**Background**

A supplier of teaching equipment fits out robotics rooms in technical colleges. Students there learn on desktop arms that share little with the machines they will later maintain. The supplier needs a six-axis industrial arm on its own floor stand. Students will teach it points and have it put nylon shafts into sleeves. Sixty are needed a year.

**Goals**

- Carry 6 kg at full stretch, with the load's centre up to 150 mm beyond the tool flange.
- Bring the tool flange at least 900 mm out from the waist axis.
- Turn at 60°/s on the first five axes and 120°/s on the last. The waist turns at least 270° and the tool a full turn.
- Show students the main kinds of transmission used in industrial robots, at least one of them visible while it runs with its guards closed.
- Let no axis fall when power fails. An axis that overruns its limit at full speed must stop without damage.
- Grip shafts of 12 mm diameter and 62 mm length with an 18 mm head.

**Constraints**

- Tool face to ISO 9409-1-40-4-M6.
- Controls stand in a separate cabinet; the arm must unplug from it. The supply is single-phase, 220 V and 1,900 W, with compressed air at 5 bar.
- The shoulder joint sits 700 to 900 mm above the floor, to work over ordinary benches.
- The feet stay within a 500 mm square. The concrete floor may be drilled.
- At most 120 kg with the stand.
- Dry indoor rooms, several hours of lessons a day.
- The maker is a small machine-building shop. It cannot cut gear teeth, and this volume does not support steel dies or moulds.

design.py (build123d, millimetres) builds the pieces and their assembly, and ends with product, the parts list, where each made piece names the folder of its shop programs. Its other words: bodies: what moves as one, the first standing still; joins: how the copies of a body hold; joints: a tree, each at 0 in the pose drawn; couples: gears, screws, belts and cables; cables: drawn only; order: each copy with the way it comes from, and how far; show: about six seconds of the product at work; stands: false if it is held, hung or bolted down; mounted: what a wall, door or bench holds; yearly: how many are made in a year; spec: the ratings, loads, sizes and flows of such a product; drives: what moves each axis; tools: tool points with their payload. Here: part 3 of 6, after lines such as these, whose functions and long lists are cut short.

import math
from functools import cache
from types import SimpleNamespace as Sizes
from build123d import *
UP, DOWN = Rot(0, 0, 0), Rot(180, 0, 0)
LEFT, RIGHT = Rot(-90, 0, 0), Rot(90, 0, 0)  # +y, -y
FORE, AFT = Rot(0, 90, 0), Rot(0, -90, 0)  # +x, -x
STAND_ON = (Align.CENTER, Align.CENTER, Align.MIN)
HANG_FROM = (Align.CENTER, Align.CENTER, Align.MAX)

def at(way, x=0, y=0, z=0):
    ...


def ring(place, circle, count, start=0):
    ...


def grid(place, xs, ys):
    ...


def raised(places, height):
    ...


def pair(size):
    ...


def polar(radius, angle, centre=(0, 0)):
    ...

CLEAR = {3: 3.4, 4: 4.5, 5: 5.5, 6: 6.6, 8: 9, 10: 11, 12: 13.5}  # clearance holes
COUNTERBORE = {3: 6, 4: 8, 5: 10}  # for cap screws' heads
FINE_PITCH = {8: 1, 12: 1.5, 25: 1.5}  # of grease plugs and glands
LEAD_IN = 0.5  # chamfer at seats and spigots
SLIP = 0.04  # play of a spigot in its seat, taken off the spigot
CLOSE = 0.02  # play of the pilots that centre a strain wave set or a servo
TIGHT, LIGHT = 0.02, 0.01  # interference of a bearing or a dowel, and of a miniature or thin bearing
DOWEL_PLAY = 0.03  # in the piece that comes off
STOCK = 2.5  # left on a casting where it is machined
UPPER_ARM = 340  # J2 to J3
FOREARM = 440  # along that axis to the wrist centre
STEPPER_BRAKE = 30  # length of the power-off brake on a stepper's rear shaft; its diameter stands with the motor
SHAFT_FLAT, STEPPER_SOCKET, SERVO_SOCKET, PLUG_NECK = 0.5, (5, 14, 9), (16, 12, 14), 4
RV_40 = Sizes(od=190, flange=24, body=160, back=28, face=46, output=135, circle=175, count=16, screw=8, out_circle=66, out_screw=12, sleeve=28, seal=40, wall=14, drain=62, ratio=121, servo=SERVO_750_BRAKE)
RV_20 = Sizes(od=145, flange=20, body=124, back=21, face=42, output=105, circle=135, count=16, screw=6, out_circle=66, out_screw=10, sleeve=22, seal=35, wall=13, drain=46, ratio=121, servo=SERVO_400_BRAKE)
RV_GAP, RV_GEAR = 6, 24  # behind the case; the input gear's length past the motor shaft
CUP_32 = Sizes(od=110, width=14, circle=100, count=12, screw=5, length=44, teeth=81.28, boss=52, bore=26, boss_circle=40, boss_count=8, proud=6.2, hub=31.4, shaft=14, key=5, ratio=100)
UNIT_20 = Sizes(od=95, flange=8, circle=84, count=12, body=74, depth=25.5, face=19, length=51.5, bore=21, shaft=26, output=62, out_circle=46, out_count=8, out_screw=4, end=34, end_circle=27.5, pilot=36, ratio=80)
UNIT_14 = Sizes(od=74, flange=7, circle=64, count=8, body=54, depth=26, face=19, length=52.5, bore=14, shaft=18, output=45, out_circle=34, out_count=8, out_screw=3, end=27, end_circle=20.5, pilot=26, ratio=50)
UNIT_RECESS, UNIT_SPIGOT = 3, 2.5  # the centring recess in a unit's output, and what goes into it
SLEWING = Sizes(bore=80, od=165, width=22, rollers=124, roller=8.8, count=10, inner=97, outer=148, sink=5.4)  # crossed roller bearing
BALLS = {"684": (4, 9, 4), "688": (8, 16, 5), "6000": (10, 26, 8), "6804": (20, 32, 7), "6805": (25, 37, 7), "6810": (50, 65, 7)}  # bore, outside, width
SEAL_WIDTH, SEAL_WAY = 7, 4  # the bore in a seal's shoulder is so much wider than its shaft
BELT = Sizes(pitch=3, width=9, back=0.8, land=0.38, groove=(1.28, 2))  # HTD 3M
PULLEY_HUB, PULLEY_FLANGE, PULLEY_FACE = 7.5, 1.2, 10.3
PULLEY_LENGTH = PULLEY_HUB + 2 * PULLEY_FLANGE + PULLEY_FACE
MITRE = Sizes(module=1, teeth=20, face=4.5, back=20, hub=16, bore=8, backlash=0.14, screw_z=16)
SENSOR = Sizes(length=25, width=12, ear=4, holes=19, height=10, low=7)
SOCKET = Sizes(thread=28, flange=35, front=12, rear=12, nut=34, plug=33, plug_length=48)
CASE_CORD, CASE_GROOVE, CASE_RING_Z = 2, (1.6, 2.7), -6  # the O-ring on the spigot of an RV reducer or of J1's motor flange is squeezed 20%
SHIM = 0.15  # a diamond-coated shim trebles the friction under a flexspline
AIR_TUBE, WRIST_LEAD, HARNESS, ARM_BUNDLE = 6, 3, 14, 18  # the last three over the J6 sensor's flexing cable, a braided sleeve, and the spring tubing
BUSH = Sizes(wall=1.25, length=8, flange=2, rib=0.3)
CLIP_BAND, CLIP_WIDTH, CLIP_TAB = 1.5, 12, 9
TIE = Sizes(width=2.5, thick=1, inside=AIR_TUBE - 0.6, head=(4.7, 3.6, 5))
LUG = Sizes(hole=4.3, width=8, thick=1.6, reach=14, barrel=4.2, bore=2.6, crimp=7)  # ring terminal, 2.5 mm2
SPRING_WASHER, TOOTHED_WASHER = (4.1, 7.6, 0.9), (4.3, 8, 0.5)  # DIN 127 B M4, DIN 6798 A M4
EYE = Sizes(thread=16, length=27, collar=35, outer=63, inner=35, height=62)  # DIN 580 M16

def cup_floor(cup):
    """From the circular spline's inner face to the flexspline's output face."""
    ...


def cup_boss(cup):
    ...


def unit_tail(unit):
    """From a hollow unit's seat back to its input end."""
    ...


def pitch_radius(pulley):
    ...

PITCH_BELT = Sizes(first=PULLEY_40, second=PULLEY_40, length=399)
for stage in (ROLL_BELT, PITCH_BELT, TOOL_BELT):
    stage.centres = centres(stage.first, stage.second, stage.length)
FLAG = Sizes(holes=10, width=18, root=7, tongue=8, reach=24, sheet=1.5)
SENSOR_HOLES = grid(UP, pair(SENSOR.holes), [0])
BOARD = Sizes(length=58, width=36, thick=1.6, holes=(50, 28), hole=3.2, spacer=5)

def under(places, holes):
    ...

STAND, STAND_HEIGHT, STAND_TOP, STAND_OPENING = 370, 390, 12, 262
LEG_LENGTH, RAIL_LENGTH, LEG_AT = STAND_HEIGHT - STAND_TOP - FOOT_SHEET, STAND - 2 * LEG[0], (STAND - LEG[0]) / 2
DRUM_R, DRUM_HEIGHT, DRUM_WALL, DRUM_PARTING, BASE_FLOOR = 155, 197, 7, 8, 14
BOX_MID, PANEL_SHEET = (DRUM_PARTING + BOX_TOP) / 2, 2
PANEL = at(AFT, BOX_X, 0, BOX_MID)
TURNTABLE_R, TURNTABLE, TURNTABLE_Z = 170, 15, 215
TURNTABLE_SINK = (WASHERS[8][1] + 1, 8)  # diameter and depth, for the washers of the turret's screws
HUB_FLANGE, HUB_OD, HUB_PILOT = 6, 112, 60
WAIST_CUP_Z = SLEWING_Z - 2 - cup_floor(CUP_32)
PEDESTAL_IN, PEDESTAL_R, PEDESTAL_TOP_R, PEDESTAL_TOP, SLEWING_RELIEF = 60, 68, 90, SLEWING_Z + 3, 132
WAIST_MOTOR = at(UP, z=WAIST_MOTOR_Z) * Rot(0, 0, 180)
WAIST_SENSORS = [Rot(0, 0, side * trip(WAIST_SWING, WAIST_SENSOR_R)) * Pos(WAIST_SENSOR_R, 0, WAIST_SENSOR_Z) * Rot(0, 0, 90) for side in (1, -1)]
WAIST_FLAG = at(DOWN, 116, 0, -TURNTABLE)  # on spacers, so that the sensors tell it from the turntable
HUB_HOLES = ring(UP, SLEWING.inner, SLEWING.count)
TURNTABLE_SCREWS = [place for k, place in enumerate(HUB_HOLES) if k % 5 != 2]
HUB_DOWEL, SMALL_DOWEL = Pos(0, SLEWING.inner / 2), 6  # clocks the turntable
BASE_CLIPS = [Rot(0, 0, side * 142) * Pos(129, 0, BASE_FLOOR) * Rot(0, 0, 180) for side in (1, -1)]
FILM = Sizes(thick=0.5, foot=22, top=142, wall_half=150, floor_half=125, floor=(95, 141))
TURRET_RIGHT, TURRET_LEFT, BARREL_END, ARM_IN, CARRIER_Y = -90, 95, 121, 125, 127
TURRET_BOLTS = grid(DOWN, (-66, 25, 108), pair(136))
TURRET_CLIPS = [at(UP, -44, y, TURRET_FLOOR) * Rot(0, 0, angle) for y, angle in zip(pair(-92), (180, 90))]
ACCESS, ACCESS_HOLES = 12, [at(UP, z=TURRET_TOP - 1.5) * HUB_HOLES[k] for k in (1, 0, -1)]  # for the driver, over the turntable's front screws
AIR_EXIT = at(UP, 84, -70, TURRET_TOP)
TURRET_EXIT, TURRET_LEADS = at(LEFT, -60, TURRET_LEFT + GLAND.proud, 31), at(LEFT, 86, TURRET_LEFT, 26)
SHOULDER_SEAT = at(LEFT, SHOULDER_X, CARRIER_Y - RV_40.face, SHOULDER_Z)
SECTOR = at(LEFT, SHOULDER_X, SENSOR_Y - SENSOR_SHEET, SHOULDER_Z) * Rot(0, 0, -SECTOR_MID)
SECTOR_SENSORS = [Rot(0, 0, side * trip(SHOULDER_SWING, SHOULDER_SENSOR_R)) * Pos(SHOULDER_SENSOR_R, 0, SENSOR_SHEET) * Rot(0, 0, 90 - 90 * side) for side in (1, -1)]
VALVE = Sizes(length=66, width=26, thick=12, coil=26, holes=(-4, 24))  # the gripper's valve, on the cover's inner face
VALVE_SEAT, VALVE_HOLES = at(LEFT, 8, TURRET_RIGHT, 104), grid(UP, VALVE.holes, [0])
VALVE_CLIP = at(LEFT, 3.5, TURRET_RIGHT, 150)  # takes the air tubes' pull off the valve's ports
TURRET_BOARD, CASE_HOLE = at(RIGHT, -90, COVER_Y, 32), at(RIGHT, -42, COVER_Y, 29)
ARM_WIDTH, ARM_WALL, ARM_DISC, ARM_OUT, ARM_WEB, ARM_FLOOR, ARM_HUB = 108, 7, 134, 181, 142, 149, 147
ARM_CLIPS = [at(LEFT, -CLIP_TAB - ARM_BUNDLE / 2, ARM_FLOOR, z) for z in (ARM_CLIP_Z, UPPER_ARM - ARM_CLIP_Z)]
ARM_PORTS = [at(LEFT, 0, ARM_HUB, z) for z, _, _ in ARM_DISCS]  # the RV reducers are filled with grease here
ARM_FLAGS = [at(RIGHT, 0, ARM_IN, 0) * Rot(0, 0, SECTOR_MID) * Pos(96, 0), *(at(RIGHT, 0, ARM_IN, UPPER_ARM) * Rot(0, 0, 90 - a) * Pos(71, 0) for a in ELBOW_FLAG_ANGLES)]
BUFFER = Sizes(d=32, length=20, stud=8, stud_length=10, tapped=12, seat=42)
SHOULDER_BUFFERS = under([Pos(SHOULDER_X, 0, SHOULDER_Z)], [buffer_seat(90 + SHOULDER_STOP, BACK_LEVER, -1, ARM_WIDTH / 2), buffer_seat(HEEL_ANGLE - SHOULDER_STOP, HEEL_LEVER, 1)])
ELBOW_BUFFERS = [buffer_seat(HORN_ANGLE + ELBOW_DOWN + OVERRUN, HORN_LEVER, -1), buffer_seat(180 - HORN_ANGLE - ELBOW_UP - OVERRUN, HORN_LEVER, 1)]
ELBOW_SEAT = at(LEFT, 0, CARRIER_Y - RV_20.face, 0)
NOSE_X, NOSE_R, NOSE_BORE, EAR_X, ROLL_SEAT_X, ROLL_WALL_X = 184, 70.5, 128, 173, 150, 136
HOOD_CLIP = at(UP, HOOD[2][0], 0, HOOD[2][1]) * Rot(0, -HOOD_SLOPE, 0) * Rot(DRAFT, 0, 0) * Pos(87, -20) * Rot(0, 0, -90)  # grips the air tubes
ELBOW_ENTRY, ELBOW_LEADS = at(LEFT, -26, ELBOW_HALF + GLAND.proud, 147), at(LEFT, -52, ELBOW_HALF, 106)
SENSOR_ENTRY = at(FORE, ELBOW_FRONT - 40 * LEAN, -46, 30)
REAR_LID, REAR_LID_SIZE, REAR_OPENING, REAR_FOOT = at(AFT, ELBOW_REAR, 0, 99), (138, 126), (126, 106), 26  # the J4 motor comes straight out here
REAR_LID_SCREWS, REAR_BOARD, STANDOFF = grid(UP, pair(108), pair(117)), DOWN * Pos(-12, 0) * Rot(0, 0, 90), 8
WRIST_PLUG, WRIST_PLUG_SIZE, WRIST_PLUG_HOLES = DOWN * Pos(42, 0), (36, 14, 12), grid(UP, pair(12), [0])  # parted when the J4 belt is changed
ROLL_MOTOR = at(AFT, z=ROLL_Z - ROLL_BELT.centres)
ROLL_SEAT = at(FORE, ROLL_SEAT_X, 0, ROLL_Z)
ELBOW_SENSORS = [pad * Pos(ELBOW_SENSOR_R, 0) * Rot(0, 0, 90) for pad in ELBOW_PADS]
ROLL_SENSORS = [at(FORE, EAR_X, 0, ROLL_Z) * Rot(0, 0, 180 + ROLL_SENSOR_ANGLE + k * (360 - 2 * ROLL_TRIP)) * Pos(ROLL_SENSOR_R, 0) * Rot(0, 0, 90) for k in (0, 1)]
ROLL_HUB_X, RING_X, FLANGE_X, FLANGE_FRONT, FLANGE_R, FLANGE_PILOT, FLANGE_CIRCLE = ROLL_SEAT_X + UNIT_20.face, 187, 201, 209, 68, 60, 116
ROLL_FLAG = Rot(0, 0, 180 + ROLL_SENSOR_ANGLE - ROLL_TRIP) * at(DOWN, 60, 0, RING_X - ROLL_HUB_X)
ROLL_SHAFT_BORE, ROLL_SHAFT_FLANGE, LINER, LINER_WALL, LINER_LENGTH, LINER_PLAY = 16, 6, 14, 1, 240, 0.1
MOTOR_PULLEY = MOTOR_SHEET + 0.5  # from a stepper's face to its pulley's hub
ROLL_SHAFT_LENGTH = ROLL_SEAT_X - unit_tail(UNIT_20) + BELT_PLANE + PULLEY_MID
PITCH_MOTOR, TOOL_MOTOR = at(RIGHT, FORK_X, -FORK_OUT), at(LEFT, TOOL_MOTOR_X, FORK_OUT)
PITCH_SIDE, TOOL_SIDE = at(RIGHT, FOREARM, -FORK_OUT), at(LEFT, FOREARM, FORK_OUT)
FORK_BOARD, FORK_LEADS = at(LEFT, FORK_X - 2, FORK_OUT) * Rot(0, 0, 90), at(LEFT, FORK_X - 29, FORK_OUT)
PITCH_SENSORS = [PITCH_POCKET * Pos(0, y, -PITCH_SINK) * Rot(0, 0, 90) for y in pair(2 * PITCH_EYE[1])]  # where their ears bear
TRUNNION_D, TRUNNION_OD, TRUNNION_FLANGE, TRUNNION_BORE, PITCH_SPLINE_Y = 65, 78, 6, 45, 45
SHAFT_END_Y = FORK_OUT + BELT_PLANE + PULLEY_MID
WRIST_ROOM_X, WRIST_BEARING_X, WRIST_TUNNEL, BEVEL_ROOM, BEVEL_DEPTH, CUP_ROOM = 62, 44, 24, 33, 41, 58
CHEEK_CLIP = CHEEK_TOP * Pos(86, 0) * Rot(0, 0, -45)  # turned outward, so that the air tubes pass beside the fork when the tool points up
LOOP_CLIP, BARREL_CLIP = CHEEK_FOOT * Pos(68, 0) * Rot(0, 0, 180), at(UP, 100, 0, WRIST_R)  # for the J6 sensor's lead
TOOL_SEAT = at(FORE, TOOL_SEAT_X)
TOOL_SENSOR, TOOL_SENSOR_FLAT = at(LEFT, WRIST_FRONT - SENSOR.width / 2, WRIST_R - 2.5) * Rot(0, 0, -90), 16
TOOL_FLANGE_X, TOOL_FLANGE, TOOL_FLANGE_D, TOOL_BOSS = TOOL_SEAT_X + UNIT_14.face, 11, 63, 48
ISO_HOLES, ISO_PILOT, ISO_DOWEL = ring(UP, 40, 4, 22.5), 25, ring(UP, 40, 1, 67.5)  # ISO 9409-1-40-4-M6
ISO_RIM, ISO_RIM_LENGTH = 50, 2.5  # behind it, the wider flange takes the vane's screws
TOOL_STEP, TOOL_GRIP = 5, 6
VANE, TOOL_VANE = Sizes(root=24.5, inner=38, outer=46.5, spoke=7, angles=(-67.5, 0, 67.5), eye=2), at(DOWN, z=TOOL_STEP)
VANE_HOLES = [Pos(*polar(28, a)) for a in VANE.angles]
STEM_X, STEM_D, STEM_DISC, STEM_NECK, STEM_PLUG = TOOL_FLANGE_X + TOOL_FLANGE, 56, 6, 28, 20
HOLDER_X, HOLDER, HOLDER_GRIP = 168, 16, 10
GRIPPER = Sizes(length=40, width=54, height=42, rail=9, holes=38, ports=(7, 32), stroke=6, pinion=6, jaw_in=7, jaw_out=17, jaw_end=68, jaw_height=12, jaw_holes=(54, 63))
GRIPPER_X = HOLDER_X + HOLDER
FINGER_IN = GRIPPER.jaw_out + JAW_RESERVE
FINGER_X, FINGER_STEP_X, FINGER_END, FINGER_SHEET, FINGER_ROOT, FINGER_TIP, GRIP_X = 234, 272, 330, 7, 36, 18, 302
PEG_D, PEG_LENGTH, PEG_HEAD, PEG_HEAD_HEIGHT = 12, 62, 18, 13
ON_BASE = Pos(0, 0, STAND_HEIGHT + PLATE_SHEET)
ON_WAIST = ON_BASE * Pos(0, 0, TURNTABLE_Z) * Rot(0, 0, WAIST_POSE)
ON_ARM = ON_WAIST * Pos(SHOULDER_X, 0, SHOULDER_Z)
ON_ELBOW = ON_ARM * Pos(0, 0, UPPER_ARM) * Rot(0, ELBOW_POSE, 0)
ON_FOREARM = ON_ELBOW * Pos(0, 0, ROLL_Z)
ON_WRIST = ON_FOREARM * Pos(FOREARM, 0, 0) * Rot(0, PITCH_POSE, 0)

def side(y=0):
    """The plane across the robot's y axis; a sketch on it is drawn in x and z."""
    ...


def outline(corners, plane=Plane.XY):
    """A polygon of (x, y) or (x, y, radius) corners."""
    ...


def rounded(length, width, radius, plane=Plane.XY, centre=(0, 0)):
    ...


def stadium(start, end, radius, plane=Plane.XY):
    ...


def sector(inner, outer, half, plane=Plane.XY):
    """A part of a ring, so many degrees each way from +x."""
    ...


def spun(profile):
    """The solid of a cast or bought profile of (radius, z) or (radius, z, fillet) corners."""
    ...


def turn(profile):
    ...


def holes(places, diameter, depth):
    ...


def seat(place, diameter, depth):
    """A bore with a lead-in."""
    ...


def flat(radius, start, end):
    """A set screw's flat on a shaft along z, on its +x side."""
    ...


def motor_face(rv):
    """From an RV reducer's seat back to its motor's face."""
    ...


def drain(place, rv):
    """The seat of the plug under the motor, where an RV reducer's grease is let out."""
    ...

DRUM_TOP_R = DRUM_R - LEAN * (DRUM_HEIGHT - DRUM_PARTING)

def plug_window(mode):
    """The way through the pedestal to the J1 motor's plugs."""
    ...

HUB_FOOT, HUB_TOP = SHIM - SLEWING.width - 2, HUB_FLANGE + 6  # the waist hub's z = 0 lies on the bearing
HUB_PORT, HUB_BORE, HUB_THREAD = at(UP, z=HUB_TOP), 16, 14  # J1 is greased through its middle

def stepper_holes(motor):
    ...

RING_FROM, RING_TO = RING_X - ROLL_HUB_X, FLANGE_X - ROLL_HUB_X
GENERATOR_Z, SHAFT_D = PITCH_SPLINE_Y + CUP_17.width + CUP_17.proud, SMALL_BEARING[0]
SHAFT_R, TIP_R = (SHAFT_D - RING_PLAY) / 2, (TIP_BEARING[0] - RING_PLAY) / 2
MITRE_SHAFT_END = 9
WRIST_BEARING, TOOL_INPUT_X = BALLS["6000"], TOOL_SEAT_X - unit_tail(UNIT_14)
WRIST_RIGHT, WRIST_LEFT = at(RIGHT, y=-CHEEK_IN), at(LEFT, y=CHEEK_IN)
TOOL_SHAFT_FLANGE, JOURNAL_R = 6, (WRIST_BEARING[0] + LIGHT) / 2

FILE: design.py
TOOL_SHAFT_PROFILE = [(0, MITRE_SHAFT_END), (SHAFT_R, MITRE_SHAFT_END, LEAD_IN), (SHAFT_R, MITRE.back), (JOURNAL_R - 0.2, MITRE.back), (JOURNAL_R - 0.2, WRIST_BEARING_X - 1), (JOURNAL_R, WRIST_BEARING_X),
                      (JOURNAL_R, WRIST_BEARING_X + WRIST_BEARING[2]), (6.5, WRIST_BEARING_X + WRIST_BEARING[2]), (6.5, TOOL_INPUT_X - TOOL_SHAFT_FLANGE), (16, TOOL_INPUT_X - TOOL_SHAFT_FLANGE, LEAD_IN), (16, TOOL_INPUT_X + 2, 0.3),
                      ((UNIT_14.end + SLIP) / 2, TOOL_INPUT_X + 2, 0.3), ((UNIT_14.end + SLIP) / 2, TOOL_INPUT_X), (0, TOOL_INPUT_X)]


def make_tool_shaft():
    with BuildPart() as shaft:
        turn(TOOL_SHAFT_PROFILE)
        holes(ring(at(UP, z=TOOL_INPUT_X), UNIT_14.end_circle, 6), CLEAR[3], TOOL_SHAFT_FLANGE)
        flat(SHAFT_D / 2, MITRE_SHAFT_END, MITRE.back - 1)
    return shaft.part


TOOL_FLANGE_PROFILE = [(10, -UNIT_SPIGOT, 0.3), ((UNIT_14.pilot - CLOSE) / 2, -UNIT_SPIGOT, 0.3), ((UNIT_14.pilot - CLOSE) / 2, 0), (TOOL_BOSS / 2, 0, 0.3), (TOOL_BOSS / 2, TOOL_STEP), (TOOL_FLANGE_D / 2, TOOL_STEP, 0.3),
                       (TOOL_FLANGE_D / 2, TOOL_FLANGE - ISO_RIM_LENGTH, LEAD_IN), (ISO_RIM / 2, TOOL_FLANGE - ISO_RIM_LENGTH), (ISO_RIM / 2, TOOL_FLANGE, LEAD_IN), (ISO_PILOT / 2, TOOL_FLANGE, LEAD_IN), (ISO_PILOT / 2, TOOL_FLANGE - 5), (10, TOOL_FLANGE - 5)]


def make_tool_flange():
    with BuildPart() as flange:
        turn(TOOL_FLANGE_PROFILE)
        bolts = ring(at(UP, z=TOOL_FLANGE), UNIT_14.out_circle, UNIT_14.out_count)
        holes(bolts, CLEAR[3], TOOL_FLANGE)
        holes(bolts, COUNTERBORE[3], TOOL_FLANGE - TOOL_GRIP)
        holes(raised(ISO_HOLES, TOOL_FLANGE), 6, TOOL_FLANGE)
        holes(raised(ISO_DOWEL, TOOL_FLANGE), SMALL_DOWEL - TIGHT, TOOL_FLANGE)
        holes(under([TOOL_VANE], VANE_HOLES), 3, TOOL_FLANGE - TOOL_STEP)
    return flange.part


def make_tool_vane():
    with BuildPart() as vane:
        with BuildSketch():
            add(sector(VANE.inner, VANE.outer, 90))
            with Locations(*[Rot(0, 0, a) * Pos(VANE.root, 0) for a in VANE.angles]):
                Rectangle(VANE.inner - VANE.root + 2, VANE.spoke, align=(Align.MIN, Align.CENTER))
        extrude(amount=FLAG.sheet)
        holes(raised(VANE_HOLES, FLAG.sheet), CLEAR[3], FLAG.sheet)
    return vane.part


STEM_LENGTH = GRIPPER_X - 1 - STEM_X
STEM_SCREW = at(FORE, (STEM_PLUG - SLIP) / 2 - SHAFT_FLAT, 0, HOLDER_X - STEM_X + HOLDER / 2)  # a cross screw pulls the flat against the holder's bore
STEM_PROFILE = [(0, -4), ((ISO_PILOT - SLIP) / 2, -4, LEAD_IN), ((ISO_PILOT - SLIP) / 2, 0), (STEM_D / 2, 0, LEAD_IN), (STEM_D / 2, STEM_DISC, LEAD_IN), (STEM_NECK / 2, STEM_DISC), (STEM_NECK / 2, HOLDER_X - STEM_X, LEAD_IN),
                ((STEM_PLUG - SLIP) / 2, HOLDER_X - STEM_X), ((STEM_PLUG - SLIP) / 2, STEM_LENGTH, LEAD_IN), (0, STEM_LENGTH)]


def make_tool_stem():
    with BuildPart() as stem:
        turn(STEM_PROFILE)
        holes(raised(ISO_HOLES, STEM_DISC), CLEAR[6], STEM_DISC)
        holes(raised(ISO_DOWEL, STEM_DISC), SMALL_DOWEL + DOWEL_PLAY, STEM_DISC)
        flat((STEM_PLUG - SLIP) / 2, STEM_LENGTH - 12, STEM_LENGTH)
        holes([STEM_SCREW], 6, STEM_PLUG)
    return stem.part


HOLDER_SCREWS, HOLDER_CROSS = grid(UP, [0], pair(GRIPPER.holes)), at(FORE, GRIPPER.height / 2, 0, HOLDER / 2)


def make_gripper_holder():
    with BuildPart() as holder:
        extrude(rounded(GRIPPER.height, GRIPPER.width, 4), amount=HOLDER)
        seat(DOWN, STEM_PLUG, HOLDER)
        holes(raised(HOLDER_SCREWS, HOLDER), CLEAR[5], HOLDER)
        holes(under([DOWN], HOLDER_SCREWS), COUNTERBORE[5], HOLDER - HOLDER_GRIP)
        holes([HOLDER_CROSS], CLEAR[6], GRIPPER.height / 2)
    return holder.part


def finger_outline():
    inner, outer, tip = FINGER_IN, FINGER_IN + FINGER_SHEET, 3
    with BuildSketch() as shape:
        add(outline([(FINGER_X, inner), (FINGER_STEP_X, inner, 6), (GRIP_X - 14, tip, 2), (FINGER_END, tip), (FINGER_END, 11, 3), (GRIP_X - 6, 14, 6), (FINGER_STEP_X + 4, outer, 6), (FINGER_X, outer)]))
        with Locations((GRIP_X, 0)):
            Circle(PEG_D / 2, mode=Mode.SUBTRACT)
    return shape.sketch


FINGER_SIDE = [(FINGER_X - 1, -FINGER_ROOT / 2), (FINGER_STEP_X - 2, -FINGER_ROOT / 2), (GRIP_X - 14, -FINGER_TIP / 2, 8), (FINGER_END + 1, -FINGER_TIP / 2),
               (FINGER_END + 1, FINGER_TIP / 2), (GRIP_X - 14, FINGER_TIP / 2, 8), (FINGER_STEP_X - 2, FINGER_ROOT / 2), (FINGER_X - 1, FINGER_ROOT / 2)]
FINGER_SCREWS = [at(LEFT, GRIPPER_X + x, FINGER_IN + FINGER_SHEET) for x in GRIPPER.jaw_holes]


def make_finger():
    with BuildPart() as finger:
        extrude(finger_outline(), amount=FINGER_ROOT / 2, both=True)
        extrude(outline(FINGER_SIDE, side()), amount=GRIPPER.width, both=True, mode=Mode.INTERSECT)
        holes(FINGER_SCREWS, CLEAR[4], FINGER_SHEET)
    return finger.part


# ---- Bought parts. Balls, the reducers' teeth, the motors' windings and the shaft seals' press allowance are not drawn
CAP, BUTTON, HEXAGON, GRUB = "ISO4762", "ISO7380", "ISO4017", "ISO4026"
CAP_HEAD, HEX_KEY = {3: 5.5, 4: 7, 5: 8.5, 6: 10, 8: 13, 10: 16, 12: 18}, {3: 2.5, 4: 3, 5: 4, 6: 5, 8: 6, 10: 8, 12: 10}
BUTTON_HEAD = {3: (5.7, 1.65, 2), 4: (7.6, 2.2, 2.5)}  # across, high, key
KEY_FROM_END, END_THREAD = 1.5, 12
RV_THREAD, UNIT_INPUT_THREAD, GRIPPER_THREAD = 20, 4.5, 8


def hexagon(across_flats, z, height, mode=Mode.ADD):
    with BuildSketch(Plane.XY.offset(z)) as shape:
        RegularPolygon(across_flats / 2, 6, major_radius=False)
    extrude(shape.sketch, amount=height, mode=mode)


@cache
def screw(kind, d, length):
    shank = [(0, -length), (d / 2, -length, min(0.12 * d, 0.6)), (d / 2, 0)]
    with BuildPart() as part:
        if kind == CAP:
            turn(shank + [(CAP_HEAD[d] / 2, 0), (CAP_HEAD[d] / 2, d, 0.1 * d), (0, d)])
            hexagon(HEX_KEY[d], d, -0.55 * d, Mode.SUBTRACT)
        elif kind == BUTTON:
            across, high, key = BUTTON_HEAD[d]
            turn(shank + [(across / 2, 0), (across / 2, 0.15 * high), (0.4 * across, 0.6 * high), (0.26 * across, high), (0, high)])
            hexagon(key, high, -0.6 * high, Mode.SUBTRACT)
        elif kind == HEXAGON:
            turn(shank + [(0, 0)])
            hexagon(1.5 * d, 0, 0.625 * d)
        else:
            turn(shank + [(0, 0)])
            hexagon(d / 2, 0, -0.39 * length, Mode.SUBTRACT)
    return part.part


@cache
def sleeve(bore, outside, length):
    """A washer, a spacer or a ring nut."""
    with BuildPart() as part:
        Cylinder(outside / 2, length, align=STAND_ON)
        Hole(bore / 2)
    return part.part


def nut(d, across_flats, height):
    with BuildPart() as part:
        hexagon(across_flats, 0, height)
        Hole(d / 2)
    return part.part


def dowel(d, length):
    with BuildPart() as pin:
        turn([(0, 0), (d / 2, 0, 0.1 * d), (d / 2, length, 0.1 * d), (0, length)])
    return pin.part


def ring_joint(name):
    bore, outside, _ = BALLS[name]
    return round(bore + 0.32 * (outside - bore), 1) / 2


def inner_ring(name):
    bore, _, width = BALLS[name]
    with BuildPart() as race:
        turn([(bore / 2, 0, 0.3), (ring_joint(name), 0), (ring_joint(name), width), (bore / 2, width, 0.3)])
    return race.part


def outer_ring(name):
    _, outside, width = BALLS[name]
    with BuildPart() as race:
        turn([(ring_joint(name) + 0.05, 0), (outside / 2, 0, 0.3), (outside / 2, width, 0.3), (ring_joint(name) + 0.05, width)])
    return race.part


def buffer_pad(size):
    with BuildPart() as pad:
        Box(*size, align=STAND_ON)
    return pad.part


def make_stop_buffer():
    with BuildPart() as stop:
        turn([(0, -BUFFER.stud_length), (BUFFER.stud / 2, -BUFFER.stud_length, 0.6), (BUFFER.stud / 2, 0), (BUFFER.d / 2, 0), (BUFFER.d / 2, BUFFER.length), (0, BUFFER.length)])
    return stop.part


def shaft_seal(bore, outside, width=SEAL_WIDTH):
    r, wall = bore / 2, outside / 2
    with BuildPart() as seal:
        turn([(r + 1.5, 0), (wall, 0, 0.4), (wall, width, 0.4), (wall - 1.8, width), (wall - 1.8, 2), (r + 2.4, 2), (r + 2.4, width - 0.4), (r + 1.6, width - 0.4), (r, width - 2), (r + 1.4, 2)])
    return seal.part


def o_ring(outside, cord):
    with BuildPart() as seal:
        Torus((outside - cord) / 2, cord / 2)
    return seal.part


def screw_plug(size):
    r, pitch = size.thread / 2, FINE_PITCH[size.thread]
    with BuildPart() as plug:
        turn([(0, -size.length), (r, -size.length, 1), (r, -1.5 * pitch), (r - 0.8 * pitch, -1.5 * pitch), (r - 0.8 * pitch, 0), (size.collar / 2, 0), (size.collar / 2, size.head, 0.5), (0, size.head)])
        hexagon(size.key, size.head, -size.key - 1, Mode.SUBTRACT)
    return plug.part


def make_slewing_outer_ring():
    with BuildPart() as outer:
        turn([(SLEWING.rollers / 2 + 0.25, 0), (SLEWING.od / 2, 0, 1), (SLEWING.od / 2, SLEWING.width, 1), (SLEWING.rollers / 2 + 0.25, SLEWING.width)])
        bolts = ring(at(UP, z=SLEWING.width), SLEWING.outer, SLEWING.count)
        holes(bolts, CLEAR[5], SLEWING.width)
        holes(bolts, 9.5, SLEWING.sink)
    return outer.part


def make_slewing_inner_ring():
    edge, middle = SLEWING.rollers / 2 - 0.25, SLEWING.width / 2
    with BuildPart() as inner:
        turn([(SLEWING.bore / 2, 0, 1), (edge, 0), (edge, middle - SLEWING.roller / 2), (edge + 0.45, middle - SLEWING.roller / 2), (edge + 0.45, middle + SLEWING.roller / 2), (edge, middle + SLEWING.roller / 2), (edge, SLEWING.width), (SLEWING.bore / 2, SLEWING.width, 1)])
        holes(raised(HUB_HOLES, SLEWING.width), 5, SLEWING.width)
    return inner.part


# Motors: the flange's face lies on z = 0 and the shaft points to +z.
def motor_body(motor, start, length, corner, screws=(), head=0):
    """A length of a motor's square body, with room in its corners for the screws' heads."""
    with BuildPart() as body:
        with Locations((0, 0, -start)):
            Box(motor.side, motor.side, length, align=HANG_FROM)
        chamfer(body.edges().filter_by(Axis.Z), corner)
        for place in screws:
            extrude(stadium((0, 0), (motor.side, 0), head / 2 + 0.6, Plane(place * Pos(0, 0, -start))), amount=-length, mode=Mode.SUBTRACT)
    return body.part


def servo_screws(servo):
    return ring(UP, servo.circle, 4, 45)


def servo_sockets(servo):
    """Where the leads leave the angled plugs of the power and brake socket and of the encoder's; they run along the motor's side."""
    length, width, height = SERVO_SOCKET
    return [at(FORE, length / 2 + PLUG_NECK, width / 2 - servo.side / 2 - height + low, z) for low, z in ((0, 12 - servo.motor), (4, -servo.motor - servo.brake - servo.encoder / 2))]


def angled_plug(mouth, depth):
    """A socket with its angled plug on it."""
    length, width, _ = SERVO_SOCKET
    with Locations(mouth):
        Cylinder(width / 2 - 1.5, PLUG_NECK, align=HANG_FROM)
        with Locations((0, -width / 2, -PLUG_NECK)):
            Box(width, depth, length, align=(Align.CENTER, Align.MIN, Align.MAX))


def rotor_profile(motor, length, journal, clear=0):
    """A rotor from its tail to the flange, or with clear, the room for it."""
    core, shaft = 0.27 * motor.side + clear, journal / 2 + clear
    return [(0, 4 - length - clear), (shaft, 4 - length - clear), (shaft, 14 - length - clear), (core, 14 - length - clear), (core, clear - 12), (shaft, clear - 12)]


def servo_case(servo):
    journal = servo.shaft + 3
    with BuildPart() as case:
        add(motor_body(servo, 0, servo.flange, 3))
        add(motor_body(servo, servo.flange, servo.motor - servo.flange, 3, servo_screws(servo), CAP_HEAD[servo.screw]))
        turn([(0, 0), ((servo.pilot - CLOSE) / 2, 0), ((servo.pilot - CLOSE) / 2, servo.pilot_h, LEAD_IN), (journal / 2 + 4, servo.pilot_h), (journal / 2 + 4, 1), (0, 1)])
        add(spun(rotor_profile(servo, servo.motor, journal, 0.1) + [(journal / 2 + 0.1, 1), (0, 1)]), mode=Mode.SUBTRACT)
        holes([at(UP, z=8 - servo.motor)], 8.2, 8)
        holes(servo_screws(servo), CLEAR[servo.screw], servo.flange)
        angled_plug(servo_sockets(servo)[0], SERVO_SOCKET[2])
    return case.part


def servo_brake(servo):
    with BuildPart() as brake:
        add(motor_body(servo, servo.motor, servo.brake, 3, servo_screws(servo), CAP_HEAD[servo.screw]))
        holes([at(UP, z=-servo.motor)], 8.2, servo.brake)
    return brake.part


def servo_encoder(servo):
    start, radius = -servo.motor - servo.brake, servo.side / 2 - 4
    with BuildPart() as encoder:
        add(spun([(0, start - servo.encoder), (radius, start - servo.encoder, 3), (radius, start), (4.1, start), (4.1, start - 12), (0, start - 12)]))
        angled_plug(servo_sockets(servo)[1], SERVO_SOCKET[2] + 3)
    return encoder.part


def key_place(servo):
    """The floor of the keyseat."""
    return at(FORE, servo.shaft / 2 + servo.key_h - servo.key, 0, servo.reach - KEY_FROM_END - servo.key_length / 2)


def parallel_key(servo):
    with BuildPart() as key:
        with BuildSketch():
            SlotOverall(servo.key_length, servo.key)
        extrude(amount=servo.key)
    return key.part


def servo_rotor(servo):
    journal, tail = servo.shaft + 3, -servo.motor - servo.brake - 11
    with BuildPart() as rotor:
        turn(rotor_profile(servo, servo.motor, journal) + [(journal / 2, servo.pilot_h), (servo.shaft / 2, servo.pilot_h), (servo.shaft / 2, servo.reach, LEAD_IN), (0, servo.reach)])
        with Locations((0, 0, tail)):
            Cylinder(4, servo.brake + 16, align=STAND_ON)
        add(key_place(servo) * parallel_key(servo), mode=Mode.SUBTRACT)
        holes([at(UP, z=servo.reach)], servo.end, END_THREAD)
    return rotor.part


def keyway(shaft, key, top, length):
    with Locations((0, 0, top)):
        Box(shaft / 2 + 0.46 * key, key + 0.02, length, align=(Align.MIN, Align.CENTER, Align.MAX), mode=Mode.SUBTRACT)


def stepper_socket(motor):
    """The mouth of a stepper's socket, which looks along the flange's edge."""
    return Rot(0, 0, motor.socket) * at(LEFT, (motor.side + STEPPER_SOCKET[0]) / 2, STEPPER_SOCKET[1] / 2, 8 - motor.length)


def stepper_case(motor):
    corners = ring(UP, motor.holes * math.sqrt(2), 4, 45) if motor.hole > 5 else ()
    with BuildPart() as case:
        add(motor_body(motor, 0, motor.flange, motor.corner))
        add(motor_body(motor, motor.flange, motor.length - motor.flange, motor.corner, corners, CAP_HEAD[5]))
        Cylinder(motor.pilot / 2, motor.pilot_h, align=STAND_ON)
        add(spun(rotor_profile(motor, motor.length, motor.shaft, 0.1) + [(motor.shaft / 2 + 0.1, motor.pilot_h), (0, motor.pilot_h)]), mode=Mode.SUBTRACT)
        holes(stepper_holes(motor), motor.hole, motor.flange)
        with Locations(stepper_socket(motor)):
            Box(STEPPER_SOCKET[0], STEPPER_SOCKET[2], STEPPER_SOCKET[1], align=HANG_FROM)
        holes([at(DOWN, z=-motor.length)], motor.shaft + 0.2, 4)
    return case.part


def stepper_brake(motor):
    with BuildPart() as brake:
        turn([(0, -motor.length - STEPPER_BRAKE), (motor.brake / 2, -motor.length - STEPPER_BRAKE, 1), (motor.brake / 2, -motor.length), (0, -motor.length)])
        holes([at(UP, z=-motor.length)], motor.shaft + 0.2, STEPPER_BRAKE - 3)
    return brake.part


def stepper_rotor(motor):
    with BuildPart() as rotor:
        turn(rotor_profile(motor, motor.length, motor.shaft) + [(motor.shaft / 2, motor.reach, 0.3), (0, motor.reach)])
        flat(motor.shaft / 2, 5.5, motor.reach)
        with Locations((0, 0, 4 - motor.length)):
            Cylinder(motor.shaft / 2, STEPPER_BRAKE, align=HANG_FROM)
    return rotor.part


# RV reducers: the case's flange seats on z = 0 and the output looks to +z.
def rv_case(rv):
    bore, spigot, floor = rv.output / 2 + 0.05, (rv.body - SLIP) / 2, rv.body / 2 - CASE_GROOVE[0]
    low, high = (CASE_RING_Z + z for z in pair(CASE_GROOVE[1]))
    with BuildPart() as case:
        turn([(bore, -rv.back), (spigot, -rv.back, 1), (spigot, low), (floor, low), (floor, high), (spigot, high), (spigot, 0),
              (rv.od / 2, 0, LEAD_IN), (rv.od / 2, rv.flange, LEAD_IN), (rv.body / 2 - 1, rv.flange), (rv.body / 2 - 1, rv.face - 10, 1), (bore, rv.face - 10)])
        holes(ring(at(UP, z=rv.flange), rv.circle, rv.count), CLEAR[rv.screw], rv.flange)
    return case.part


def rv_carrier(rv):
    bore = rv.sleeve / 2 + 0.5
    with BuildPart() as carrier:
        turn([(bore, 1 - rv.back), (rv.output / 2, 1 - rv.back, 1), (rv.output / 2, rv.face, LEAD_IN), (bore, rv.face, LEAD_IN)])
        holes(ring(at(UP, z=rv.face), rv.out_circle, 6), rv.out_screw, RV_THREAD)
    return carrier.part


def rv_gear(rv):
    """The input gear, in its motor's coordinates; its teeth are not drawn."""
    servo, end = rv.servo, rv.servo.reach + RV_GEAR
    with BuildPart() as gear:
        turn([(servo.shaft / 2 + 0.01, servo.pilot_h, 0.3), (rv.sleeve / 2, servo.pilot_h, 0.3), (rv.sleeve / 2, end - 12, 1), (rv.sleeve / 2 - 3, end - 12), (rv.sleeve / 2 - 3, end, LEAD_IN),
              (CLEAR[servo.end] / 2, end), (CLEAR[servo.end] / 2, servo.reach + 1), (servo.shaft / 2 + 0.01, servo.reach + 1)])
        keyway(servo.shaft, servo.key, servo.reach, servo.reach)
    return gear.part


# Strain wave cup sets: the circular spline stands on z = 0 and the cup hangs below.
def cup_spline(cup):
    with BuildPart() as spline:
        turn([(0.501 * cup.teeth, 0), (cup.od / 2, 0, 0.3), (cup.od / 2, cup.width, 0.3), (0.501 * cup.teeth, cup.width)])
        holes(ring(at(UP, z=cup.width), cup.circle, cup.count), cup.screw + 0.5, cup.width)
    return spline.part


def cup_flexspline(cup):
    r, t, low, boss = 0.4965 * cup.teeth, 0.012 * cup.teeth, -cup_floor(cup), cup.boss / 2
    with BuildPart() as flexspline:
        turn([(cup.bore / 2, low), (boss, low), (boss, low + t / 2), (r - 4 * t, low + t / 2), (r - t / 2, low + 4 * t), (r - t / 2, -t), (r, 0), (r, cup.width), (r - 1.5 * t, cup.width),
              (r - 1.5 * t, low + 4.5 * t), (r - 4.5 * t, low + 1.5 * t), (boss, low + 1.5 * t), (boss, low + cup_boss(cup)), (cup.bore / 2, low + cup_boss(cup))])
        holes(ring(at(DOWN, z=low), cup.boss_circle, cup.boss_count), cup.screw + 0.5, cup_boss(cup))
    return flexspline.part


def friction_shim(cup):
    with BuildPart() as shim:
        add(sleeve(cup.bore, cup.boss, SHIM))
        holes(ring(at(UP, z=SHIM), cup.boss_circle, cup.boss_count), cup.screw + 0.5, SHIM)
    return shim.part


def generator_grub(cup):
    return at(FORE, cup.hub / 2, 0, cup.width + cup.proud / 2)


def cup_generator(cup):
    top, race, gap = cup.width - 0.3, 0.41 * cup.teeth, 0.028 * cup.teeth
    with BuildPart() as generator:
        turn([(cup.shaft / 2, 0), (0.475 * cup.teeth, 0), (0.475 * cup.teeth, top), (race + gap, top), (race + gap, top / 2), (race - gap, top / 2), (race - gap, top),
              (cup.hub / 2, top), (cup.hub / 2, cup.width + cup.proud), (cup.shaft / 2, cup.width + cup.proud)])
        if cup.key:
            keyway(cup.shaft, cup.key, cup.width + cup.proud, cup.width + cup.proud)
        else:
            holes([generator_grub(cup)], 3, cup.hub / 2)
    return generator.part


# Hollow strain wave units: the flange seats on z = 0 and the output looks to +z.
def unit_housing(unit):
    bore, room, body = unit.shaft / 2 + 0.45, unit.output / 2 + 0.45, unit.body / 2
    with BuildPart() as housing:
        turn([(bore, -unit.depth), (body, -unit.depth, 0.8), (body, 0), (unit.od / 2, 0), (unit.od / 2, unit.flange), (body, unit.flange), (body, unit.face - 1, 0.8), (room, unit.face - 1), (room, 2), (bore, 2)])
        holes(ring(at(UP, z=unit.flange), unit.circle, unit.count), 3.5, unit.flange)
    return housing.part


def unit_output_holes(unit):
    return ring(at(UP, z=unit.face), unit.out_circle, unit.out_count)


def unit_output(unit):
    with BuildPart() as output:
        turn([(unit.shaft / 2 + 0.45, 2.3), (unit.output / 2, 2.3, LEAD_IN), (unit.output / 2, unit.face, LEAD_IN), (unit.pilot / 2, unit.face, 0.3),
              (unit.pilot / 2, unit.face - UNIT_RECESS), (unit.shaft / 2 + 0.45, unit.face - UNIT_RECESS)])
        holes(unit_output_holes(unit), unit.out_screw, 1.5 * unit.out_screw)
    return output.part


def unit_input_holes(unit):
    return ring(at(DOWN, z=-unit_tail(unit)), unit.end_circle, 6)


def unit_input(unit):
    with BuildPart() as shaft:
        turn([(unit.bore / 2, -unit_tail(unit)), (unit.end / 2, -unit_tail(unit)), (unit.end / 2, -unit.depth - 0.4), (unit.shaft / 2, -unit.depth - 0.4), (unit.shaft / 2, unit.face + 1, LEAD_IN), (unit.bore / 2, unit.face + 1)])
        holes(unit_input_holes(unit), 3, UNIT_INPUT_THREAD)
    return shaft.part


def pulley_grub(pulley):
    return at(FORE, pulley.hub / 2, 0, PULLEY_HUB / 2)


def timing_pulley(pulley):
    """The hub's end lies on z = 0."""
    tip, face = pitch_radius(pulley) - BELT.land, PULLEY_HUB + PULLEY_FLANGE
    with BuildPart() as wheel:
        turn([(pulley.bore / 2, 0), (pulley.hub / 2, 0, 0.3), (pulley.hub / 2, PULLEY_HUB), (pulley.rim / 2, PULLEY_HUB), (pulley.rim / 2, face), (tip, face), (tip, face + PULLEY_FACE),
              (pulley.rim / 2, face + PULLEY_FACE), (pulley.rim / 2, PULLEY_LENGTH), (pulley.bore / 2, PULLEY_LENGTH)])
        with BuildSketch(Plane.XY.offset(face)):
            with PolarLocations(tip, pulley.teeth):
                SlotOverall(2 * BELT.groove[0], BELT.groove[1])
        extrude(amount=PULLEY_FACE, mode=Mode.SUBTRACT)
        holes([pulley_grub(pulley)], pulley.screw, pulley.hub / 2)
    return wheel.part


def timing_belt(stage):
    """The first pulley turns about the origin and the second lies along +x."""
    first, second = pitch_radius(stage.first), pitch_radius(stage.second)
    slant = math.degrees(math.asin((second - first) / stage.centres))
    with BuildPart() as belt:
        with BuildSketch():
            for height, mode in ((BELT.back, Mode.ADD), (-BELT.land, Mode.SUBTRACT)):
                small = [polar(first + height, a) for a in (90 + slant, 180, 270 - slant)]
                large = [polar(second + height, a, (stage.centres, 0)) for a in (270 - slant, 0, 90 + slant)]
                with BuildLine():
                    ThreePointArc(*small)
                    Line(small[2], large[0])
                    ThreePointArc(*large)
                    Line(large[2], small[0])
                make_face(mode=mode)
            teeth = [polar(k * BELT.pitch, slant, polar(first - BELT.land - 0.25, 90 + slant)) for k in range(4, int(stage.centres / BELT.pitch) - 3)]
            with Locations(*[(x, way * y) for x, y in teeth for way in (1, -1)]):  # drawn on the free runs
                Circle(BELT.groove[1] / 2 - 0.1)
        extrude(amount=BELT.width / 2, both=True)
    return belt.part


def mitre_grub():
    return at(FORE, MITRE.hub / 2, 0, MITRE.screw_z)


def mitre_gear(clocked):
    """The pitch cone's apex lies at the origin. The teeth are those of the spur gear on the back cone."""
    radius, slant = MITRE.module * MITRE.teeth / 2, math.sqrt(0.5)
    cone, root = radius / slant, -1.25 * MITRE.module
    shrink = 1 - MITRE.face / cone
    involute = lambda angle: math.tan(angle) - angle
    pressure = math.radians(20)

    def half_tooth(height):
        reach = max(cone + height, cone * math.cos(pressure))
        return reach * ((math.pi * MITRE.module / 2 - MITRE.backlash) / (2 * cone) + involute(pressure) - involute(math.acos(cone * math.cos(pressure) / reach)))

    def on_cone(height, scale=1):
        return scale * (radius + height * slant), scale * (radius - height * slant)

    heights = [root - 0.3, -0.7, 0, 0.5, MITRE.module]
    flanks = [(h, half_tooth(h)) for h in heights] + [(h, -half_tooth(h)) for h in heights[::-1]]
    ends = [Wire.make_polygon([(on_cone(h, k)[0], k * t, on_cone(h, k)[1]) for h, t in flanks]) for k in (1, shrink)]
    toe = on_cone(root - 1, shrink)
    with BuildPart() as gear:
        turn([(MITRE.bore / 2, toe[1]), toe, on_cone(root, shrink), on_cone(root), (MITRE.hub / 2, 2 * radius - MITRE.hub / 2), (MITRE.hub / 2, MITRE.back, 0.3), (MITRE.bore / 2, MITRE.back)])
        with PolarLocations(0, MITRE.teeth, start_angle=clocked):
            add(Solid.make_loft(ends, ruled=True))
        holes([mitre_grub()], 4, MITRE.hub / 2)
    return gear.part


def photo_sensor(height, eye):
    with BuildPart() as sensor:
        extrude(rounded(SENSOR.length, SENSOR.width, 2), amount=SENSOR.ear)
        extrude(rounded(SENSOR.width, SENSOR.width, 2), amount=height)
        holes(raised(SENSOR_HOLES, SENSOR.ear), 3.2, SENSOR.ear)
        holes(grid(eye, pair(5), [0]), 3.5, 0.6)
    return sensor.part


# Round connectors: the panel's outer face lies on z = 0.
SOCKET_FLANGE, SOCKET_NUT, COUPLING = 3, 4, 8


def make_panel_socket():
    with BuildPart() as socket:
        turn([(0, -SOCKET.rear), (SOCKET.thread / 2, -SOCKET.rear, LEAD_IN), (SOCKET.thread / 2, 0), (SOCKET.flange / 2, 0), (SOCKET.flange / 2, SOCKET_FLANGE, LEAD_IN), (SOCKET.thread / 2, SOCKET_FLANGE),
              (SOCKET.thread / 2, SOCKET.front, LEAD_IN), (SOCKET.thread / 2 - 2, SOCKET.front), (SOCKET.thread / 2 - 2, SOCKET_FLANGE), (0, SOCKET_FLANGE)])
    return socket.part


def make_cable_plug():
    start, end = SOCKET.front - COUPLING, SOCKET.front - COUPLING + SOCKET.plug_length
    with BuildPart() as plug:
        turn([(SOCKET.thread / 2, start), (SOCKET.plug / 2, start, LEAD_IN), (SOCKET.plug / 2, start + 14, 1), (14, start + 14), (14, end - 16), (9, end - 8), (9, end, 1), (0, end), (0, SOCKET.front), (SOCKET.thread / 2, SOCKET.front)])
    return plug.part


UNION = Sizes(thread=14, length=14, spanner=17, head=5, nut=4, collet=3, depth=10)

def make_air_union():
    front, rear = UNION.head + UNION.collet, -UNION.length - UNION.collet
    with BuildPart() as union:
        turn([(0, rear), (5.8, rear), (5.8, -UNION.length), (UNION.thread / 2, -UNION.length, LEAD_IN), (UNION.thread / 2, 0), (5.8, 0), (5.8, front), (0, front)])
        hexagon(UNION.spanner, 0, UNION.head)
        holes([at(UP, z=front), at(DOWN, z=rear)], AIR_TUBE, UNION.depth)
        Hole(2)
    return union.part


def ribs(radius, length, rib):
    """Two saw-tooth ribs on a shank that hangs from z = 0."""
    tooth = [(radius - 0.1, 0), (radius + rib, 0.25), (radius + rib, 0.38), (radius - 0.1, 0.38)]
    return [(r, (z + 0.38 * k - 1) * length) for k in (0, 1) for r, z in tooth[k:]] + [(radius - 0.1, 0)]


def make_hole_plug():
    r = ACCESS / 2
    with BuildPart() as plug:
        turn([(r - 1, -6), *ribs(r, 6, 0.2), (r + 1.75, 0), (r + 1.75, 1.5, 0.3), (0, 1.5), (0, 0), (r - 1, 0)])
    return plug.part


def bush(hole):
    bore, rim = hole / 2 - BUSH.wall, hole / 2 + BUSH.flange
    return spun([(bore, -BUSH.length), *ribs(hole / 2, BUSH.length, BUSH.rib), (rim, 0), (rim, BUSH.flange, 0.8), (bore, BUSH.flange, 0.8)])


def cable_gland(size):
    dome = size.spanner / 2 - 0.6
    with BuildPart() as gland:
        add(spun([(0, -size.length), (size.thread / 2, -size.length), (size.thread / 2, size.body + 1), (dome, size.body + 1), (dome, size.height, 0.15 * size.spanner), (0, size.height)]))
        hexagon(size.spanner, 0, size.body)
        hexagon(size.spanner, size.body + 1, size.nut)
        holes([at(UP, z=size.height)], size.bore, size.height + size.length)
    return gland.part


LUG_MOUTH = at(FORE, LUG.reach, 0, LUG.barrel / 2)


def make_earth_lug():
    with BuildPart() as lug:
        with BuildSketch():
            Circle(LUG.width / 2)
            Rectangle(LUG.reach - LUG.crimp + 1, LUG.barrel - 0.4, align=(Align.MIN, Align.CENTER))
        extrude(amount=LUG.thick)
        with Locations(LUG_MOUTH):
            Cylinder(LUG.barrel / 2, LUG.crimp, align=HANG_FROM)
        holes([LUG_MOUTH], LUG.bore, LUG.crimp - 1.5)
        holes([at(UP, z=LUG.thick)], LUG.hole, LUG.thick)
    return lug.part


WRIST_PLUG_INSERTS, WRIST_PLUG_THREAD = [hole * DOWN for hole in WRIST_PLUG_HOLES], 5
WRIST_WAYS, WAY_PLUG, WAY_LENGTH = (-12, 0, 12), 10, 40


def make_wrist_connector():
    """A block of three feed-throughs, with a round plug on each side of each."""
    length, width, height = WRIST_PLUG_SIZE
    with BuildPart() as connector:
        extrude(rounded(length, width, 1.5), amount=height)
        with Locations(*[at(LEFT, x, 0, height / 2) for x in WRIST_WAYS]):
            Cylinder(WAY_PLUG / 2, WAY_LENGTH)
        holes(WRIST_PLUG_INSERTS, 3, WRIST_PLUG_THREAD)
    return connector.part


def p_clip(bundle, d):
    """Its screw stands at the origin, and the bundle runs along y."""
    with BuildPart() as clip:
        extrude(rounded(CLIP_TAB + bundle / 2 + 6, CLIP_WIDTH, 1, centre=((CLIP_TAB + bundle / 2 - 6) / 2, 0)), amount=CLIP_BAND)
        with Locations(at(LEFT, CLIP_TAB + bundle / 2, 0, bundle / 2 + CLIP_BAND)):
            Cylinder(bundle / 2 + CLIP_BAND - 0.1, CLIP_WIDTH)
            Cylinder(bundle / 2 - 0.1, CLIP_WIDTH, mode=Mode.SUBTRACT)
        holes([at(UP, z=CLIP_BAND)], CLEAR[d], CLIP_BAND)
    return clip.part


def make_cable_tie():
    """Drawn tight round the two air tubes, which run along z."""
    with BuildPart() as tie:
        with BuildSketch():
            SlotCenterToCenter(AIR_TUBE, TIE.inside + 2 * TIE.thick)
            SlotCenterToCenter(AIR_TUBE, TIE.inside, mode=Mode.SUBTRACT)
        extrude(amount=TIE.width / 2, both=True)
        with Locations((0, (TIE.inside + TIE.head[1]) / 2)):
            Box(*TIE.head)
    return tie.part


def film_band(low, high, half):
    """A band round J1's axis, with these inner radii at its foot and its top."""
    with BuildPart() as film:
        profile = outline([(low, FILM.foot), (low + FILM.thick, FILM.foot), (high + FILM.thick, FILM.top), (high, FILM.top)], Plane.XZ)
        revolve(Rot(0, 0, -half) * profile, Axis.Z, 2 * half)
    return film.part


def make_pedestal_film():
    with BuildPart() as film:
        add(film_band(PEDESTAL_R, PEDESTAL_R, 180))
        plug_window(Mode.SUBTRACT)
    return film.part


def make_wall_film():
    lean = (DRUM_R - DRUM_TOP_R) / (DRUM_HEIGHT + STOCK - BASE_FLOOR)
    return film_band(*(DRUM_R - DRUM_WALL - FILM.thick - lean * (z - BASE_FLOOR) for z in (FILM.foot, FILM.top)), FILM.wall_half)


def make_floor_film():
    with BuildPart() as film:
        extrude(sector(*FILM.floor, FILM.floor_half / 2), amount=FILM.thick)
    return film.part


def make_eye_bolt():
    wire = (EYE.outer - EYE.inner) / 4
    with BuildPart() as eye:
        turn([(0, -EYE.length), (EYE.thread / 2, -EYE.length, 1), (EYE.thread / 2, 0), (EYE.collar / 2, 0), (EYE.collar / 2, 4), (EYE.collar / 2 - 5, 10), (0, 10)])
        with Locations(at(RIGHT, z=EYE.height - EYE.outer / 2 + 1)):
            Torus(EYE.inner / 2 + wire, wire)
    return eye.part


FITTING = Sizes(thread=5, length=4, hexagon=12, height=19)


def make_air_fitting():
    with BuildPart() as fitting:
        turn([(1, -FITTING.length), (FITTING.thread / 2, -FITTING.length, 0.4), (FITTING.thread / 2, 0), (5.8, 0), (5.8, FITTING.height - 3), (4, FITTING.height - 3), (4, FITTING.height - 1.5), (5.8, FITTING.height - 1.5),
              (5.8, FITTING.height), (AIR_TUBE / 2, FITTING.height), (AIR_TUBE / 2, 6), (1, 6)])
        hexagon(FITTING.hexagon, 0, 6)
        holes([at(UP, z=6)], 2, 6)
    return fitting.part


VALVE_INLET = at(LEFT, 10, VALVE.width / 2, VALVE.thick / 2)
VALVE_OUTLETS = [at(RIGHT, x, -VALVE.width / 2, VALVE.thick / 2) for x in (4, 16)]
VALVE_COIL = at(LEFT, VALVE.coil / 2 - VALVE.length / 2 - 6, VALVE.width / 2 - 3, VALVE.thick / 2)


def make_air_valve():
    with BuildPart() as valve:
        with Locations((VALVE.length / 2, 0)):
            Box(VALVE.length - VALVE.coil, VALVE.width, VALVE.thick, align=(Align.MAX, Align.CENTER, Align.MIN))
            Box(VALVE.length, VALVE.width - 6, VALVE.thick, align=(Align.MAX, Align.CENTER, Align.MIN))
        holes([VALVE_INLET, *VALVE_OUTLETS], AIR_TUBE, 8)
        holes(raised(VALVE_HOLES, VALVE.thick), 3.2, VALVE.thick)
    return valve.part


# The gripper's rear face lies on x = 0.
GRIPPER_PORTS = grid(at(UP, z=GRIPPER.height / 2), GRIPPER.ports, [0])
GRIPPER_HOLES = grid(AFT, [0], pair(GRIPPER.holes))
GRIPPER_PINION = at(FORE, GRIPPER.length)
JAW_HOLES = [at(LEFT, x, GRIPPER.jaw_out) for x in GRIPPER.jaw_holes]


def make_gripper_body():
    with BuildPart() as body:
        extrude(rounded(GRIPPER.height, GRIPPER.width, 3, Plane(FORE)), amount=GRIPPER.length)
        extrude(rounded(GRIPPER.jaw_height + 8, GRIPPER.width, 1, Plane(at(FORE, GRIPPER.length))), amount=GRIPPER.rail)
        with Locations(at(FORE, GRIPPER.length + GRIPPER.rail - 1)):
            Box(GRIPPER.jaw_height + 0.1, 2 * (GRIPPER.jaw_out + GRIPPER.stroke), GRIPPER.rail - 1, align=HANG_FROM, mode=Mode.SUBTRACT)
        travel = GRIPPER.jaw_out - GRIPPER.jaw_in + GRIPPER.stroke
        with Locations(*grid(at(FORE, GRIPPER.length + GRIPPER.rail), [0], pair(2 * GRIPPER.jaw_in + travel))):
            Box(GRIPPER.jaw_height + 0.1, travel, 1, align=HANG_FROM, mode=Mode.SUBTRACT)
        holes([GRIPPER_PINION], 3.05, 5)
        holes(GRIPPER_HOLES, 5, GRIPPER_THREAD)
        holes(GRIPPER_PORTS, FITTING.thread, FITTING.length + 1)
    return body.part


def make_gripper_pinion():
    with BuildPart() as pinion:
        turn([(0, -5), (1.5, -5), (1.5, 0), (GRIPPER.pinion / 2, 0), (GRIPPER.pinion / 2, GRIPPER.rail - 1.1), (0, GRIPPER.rail - 1.1)])
    return pinion.part


def make_gripper_jaw():
    with BuildPart() as jaw:
        with Locations((GRIPPER.length + 0.05, GRIPPER.jaw_in)):
            Box(GRIPPER.jaw_end - GRIPPER.length, GRIPPER.jaw_out - GRIPPER.jaw_in, GRIPPER.jaw_height, align=(Align.MIN, Align.MIN, Align.CENTER))
            with Locations((0, 0, GRIPPER.pinion / 2 + 0.05)):  # its rack
                Box(GRIPPER.rail - 2, 2 * GRIPPER.jaw_in - 0.5, (GRIPPER.jaw_height - GRIPPER.pinion) / 2 - 0.05, align=(Align.MIN, Align.MAX, Align.MIN))
        holes(JAW_HOLES, 4, GRIPPER.jaw_out - GRIPPER.jaw_in)
    return jaw.part


def make_practice_shaft():
    with BuildPart() as peg:
        turn([(0, -PEG_LENGTH), (PEG_D / 2, -PEG_LENGTH, 1.5), (PEG_D / 2, 0), (PEG_HEAD / 2, 0, LEAD_IN), (PEG_HEAD / 2, PEG_HEAD_HEIGHT, 1), (0, PEG_HEAD_HEIGHT)])
    return peg.part


# ---- Where the pieces stand
CORNERS = [Pos(x * LEG_AT, y * LEG_AT) * Rot(0, 0, 90 - 90 * x) for x in (1, -1) for y in (1, -1)]
SIDES = [Rot(0, 0, 90 * k) * Pos(LEG_AT, 0) * RIGHT * Rot(0, 0, 180) for k in range(4)]
ON_PLATE, ON_PANEL = Pos(0, 0, STAND_HEIGHT), ON_BASE * PANEL * Pos(0, 0, PANEL_SHEET)
WAIST_SERVO, WAIST_CUP = ON_BASE * WAIST_MOTOR, ON_BASE * at(DOWN, z=WAIST_CUP_Z)
WAIST_HUB = ON_WAIST * Pos(0, 0, -TURNTABLE - HUB_FLANGE)
WAIST_FLEXSPLINE = WAIST_HUB * at(DOWN, z=HUB_FOOT - SHIM - cup_floor(CUP_32))
WAIST_CLAMP_RING = WAIST_HUB * at(DOWN, z=HUB_FOOT - SHIM - cup_boss(CUP_32))
WAIST_SHAFT_END = ON_BASE * Pos(0, 0, WAIST_CUP_Z)
SHOULDER_RV, ELBOW_RV = ON_WAIST * SHOULDER_SEAT, ON_ELBOW * ELBOW_SEAT
ELBOW_CARRIER = ON_ARM * Pos(0, 0, UPPER_ARM) * ELBOW_SEAT
SHOULDER_SERVO, ELBOW_SERVO = (place * Pos(0, 0, -motor_face(rv)) * Rot(0, 0, clocked) for place, rv, clocked in ((SHOULDER_RV, RV_40, 180), (ELBOW_RV, RV_20, -90)))
SHOULDER_OUTPUT, ELBOW_OUTPUT = (ring(place * Pos(0, 0, rv.face + ARM_HUB - CARRIER_Y), rv.out_circle, 6) for place, rv in ((SHOULDER_RV, RV_40), (ELBOW_CARRIER, RV_20)))
STOP_BUFFERS = under([ON_WAIST], SHOULDER_BUFFERS) + under([ON_ELBOW], ELBOW_BUFFERS)
TURNTABLE_WASHERS, TURRET_WASHERS = under([ON_WAIST], TURNTABLE_SCREWS), raised(under([ON_WAIST], TURRET_BOLTS), TURNTABLE - TURNTABLE_SINK[1])
ROLL_UNIT, ROLL_HUB = ON_ELBOW * ROLL_SEAT, ON_FOREARM * at(FORE, ROLL_HUB_X)
ROLL_SHAFT = ON_FOREARM * at(AFT, ROLL_SEAT_X - unit_tail(UNIT_20)) * Rot(0, 0, 72)  # its pulley's set screw is reached through the gland's hole
ROLL_INPUT, ROLL_BEARING = ROLL_SHAFT * at(DOWN, z=-unit_tail(UNIT_20)), ON_FOREARM * FORE
ROLL_STEPPER, PITCH_STEPPER, TOOL_STEPPER = ON_ELBOW * ROLL_MOTOR, ON_FOREARM * PITCH_MOTOR, ON_FOREARM * TOOL_MOTOR
FORK_RIGHT, FORK_LEFT = ON_FOREARM * at(RIGHT, FOREARM), ON_FOREARM * at(LEFT, FOREARM)
PITCH_CUP, PITCH_OUTPUT = FORK_RIGHT * Pos(0, 0, PITCH_SPLINE_Y), ON_WRIST * RIGHT
BELT_COVERS = [ON_FOREARM * face * Pos(-PITCH_BELT.centres, 0) for face in (PITCH_SIDE, TOOL_SIDE)]
TOOL_AXIS, TOOL_UNIT, ON_GRIPPER = ON_WRIST * FORE, ON_WRIST * TOOL_SEAT, ON_WRIST * Pos(GRIPPER_X, 0, 0)
TOOL_FLANGE_AT, STEM, GRIPPER_HOLDER = (TOOL_AXIS * Pos(0, 0, x) for x in (TOOL_FLANGE_X, STEM_X, HOLDER_X))
CROSS_SHAFT = ON_WRIST * LEFT * Rot(0, 0, 180)
ROLL_PULLEYS = [ROLL_STEPPER * Pos(0, 0, MOTOR_PULLEY), ROLL_SHAFT * at(DOWN, z=ROLL_SHAFT_LENGTH)]
PITCH_PULLEYS = [PITCH_STEPPER * Pos(0, 0, MOTOR_PULLEY), FORK_RIGHT * at(DOWN, z=SHAFT_END_Y)]
TOOL_PULLEYS = [TOOL_STEPPER * Pos(0, 0, MOTOR_PULLEY), CROSS_SHAFT * at(DOWN, z=SHAFT_END_Y)]
ELBOW_LID, VALVE_AT = ON_ELBOW * REAR_LID, ON_WAIST * VALVE_SEAT
BOARD_SEATS = [ON_WAIST * TURRET_BOARD, ON_FOREARM * FORK_BOARD]
BOARDS = raised(BOARD_SEATS, BOARD.spacer) + [ELBOW_LID * REAR_BOARD * Pos(0, 0, STANDOFF)]
SENSORS = under([ON_BASE], WAIST_SENSORS) + under([ON_WAIST * SECTOR], SECTOR_SENSORS) + under([ON_ELBOW], ELBOW_SENSORS + ROLL_SENSORS)
SENSORS += [ON_FOREARM * place * at(DOWN, z=SENSOR.ear) for place in PITCH_SENSORS]
ZERO_SENSOR, LEAD_CLIPS = ON_WRIST * TOOL_SENSOR, under([ON_WRIST], [BARREL_CLIP, WRIST_RIGHT * LOOP_CLIP])
TUBE_CLIPS = [ON_WAIST * VALVE_CLIP, ON_ELBOW * HOOD_CLIP, ON_WRIST * WRIST_RIGHT * CHEEK_CLIP]
HARNESS_CLIPS = under([ON_BASE], BASE_CLIPS) + under([ON_WAIST], TURRET_CLIPS)
# Each length of spring tubing is earthed at both ends: by its metal gland, in a bare thread, and by its bare steel clip, on a toothed washer and a masked seat.
TUBING_SEATS = under([ON_ARM], ARM_CLIPS)
TUBING_CLIPS = raised(TUBING_SEATS, TOOTHED_WASHER[2])
FLAGS = [ON_WAIST * WAIST_FLAG * Pos(0, 0, BOARD.spacer), *under([ON_ARM], ARM_FLAGS), ROLL_HUB * ROLL_FLAG]
GREASE_PORTS = [WAIST_HUB * HUB_PORT, drain(SHOULDER_RV, RV_40), *under([ON_ARM], ARM_PORTS), drain(ELBOW_RV, RV_20)]
SHOULDER_GEAR_END, ELBOW_GEAR_END = (place * Pos(0, 0, rv.servo.reach + RV_GEAR) for place, rv in ((SHOULDER_SERVO, RV_40), (ELBOW_SERVO, RV_20)))
GLANDS, WRIST_CONNECTOR = [ON_WAIST * TURRET_EXIT, ON_ELBOW * ELBOW_ENTRY], ELBOW_LID * WRIST_PLUG
BUSHES = [ON_WAIST * AIR_EXIT, ON_WAIST * CASE_HOLE, ON_FOREARM * FORK_LEADS]
SMALL_BUSHES = [ON_WAIST * TURRET_LEADS, *under([ON_ELBOW], [ELBOW_LEADS, SENSOR_ENTRY])]
LINER_ENDS = [ROLL_HUB * at(UP, z=RING_TO + 3), ROLL_HUB * at(DOWN, z=RING_TO + 3 - LINER_LENGTH)]
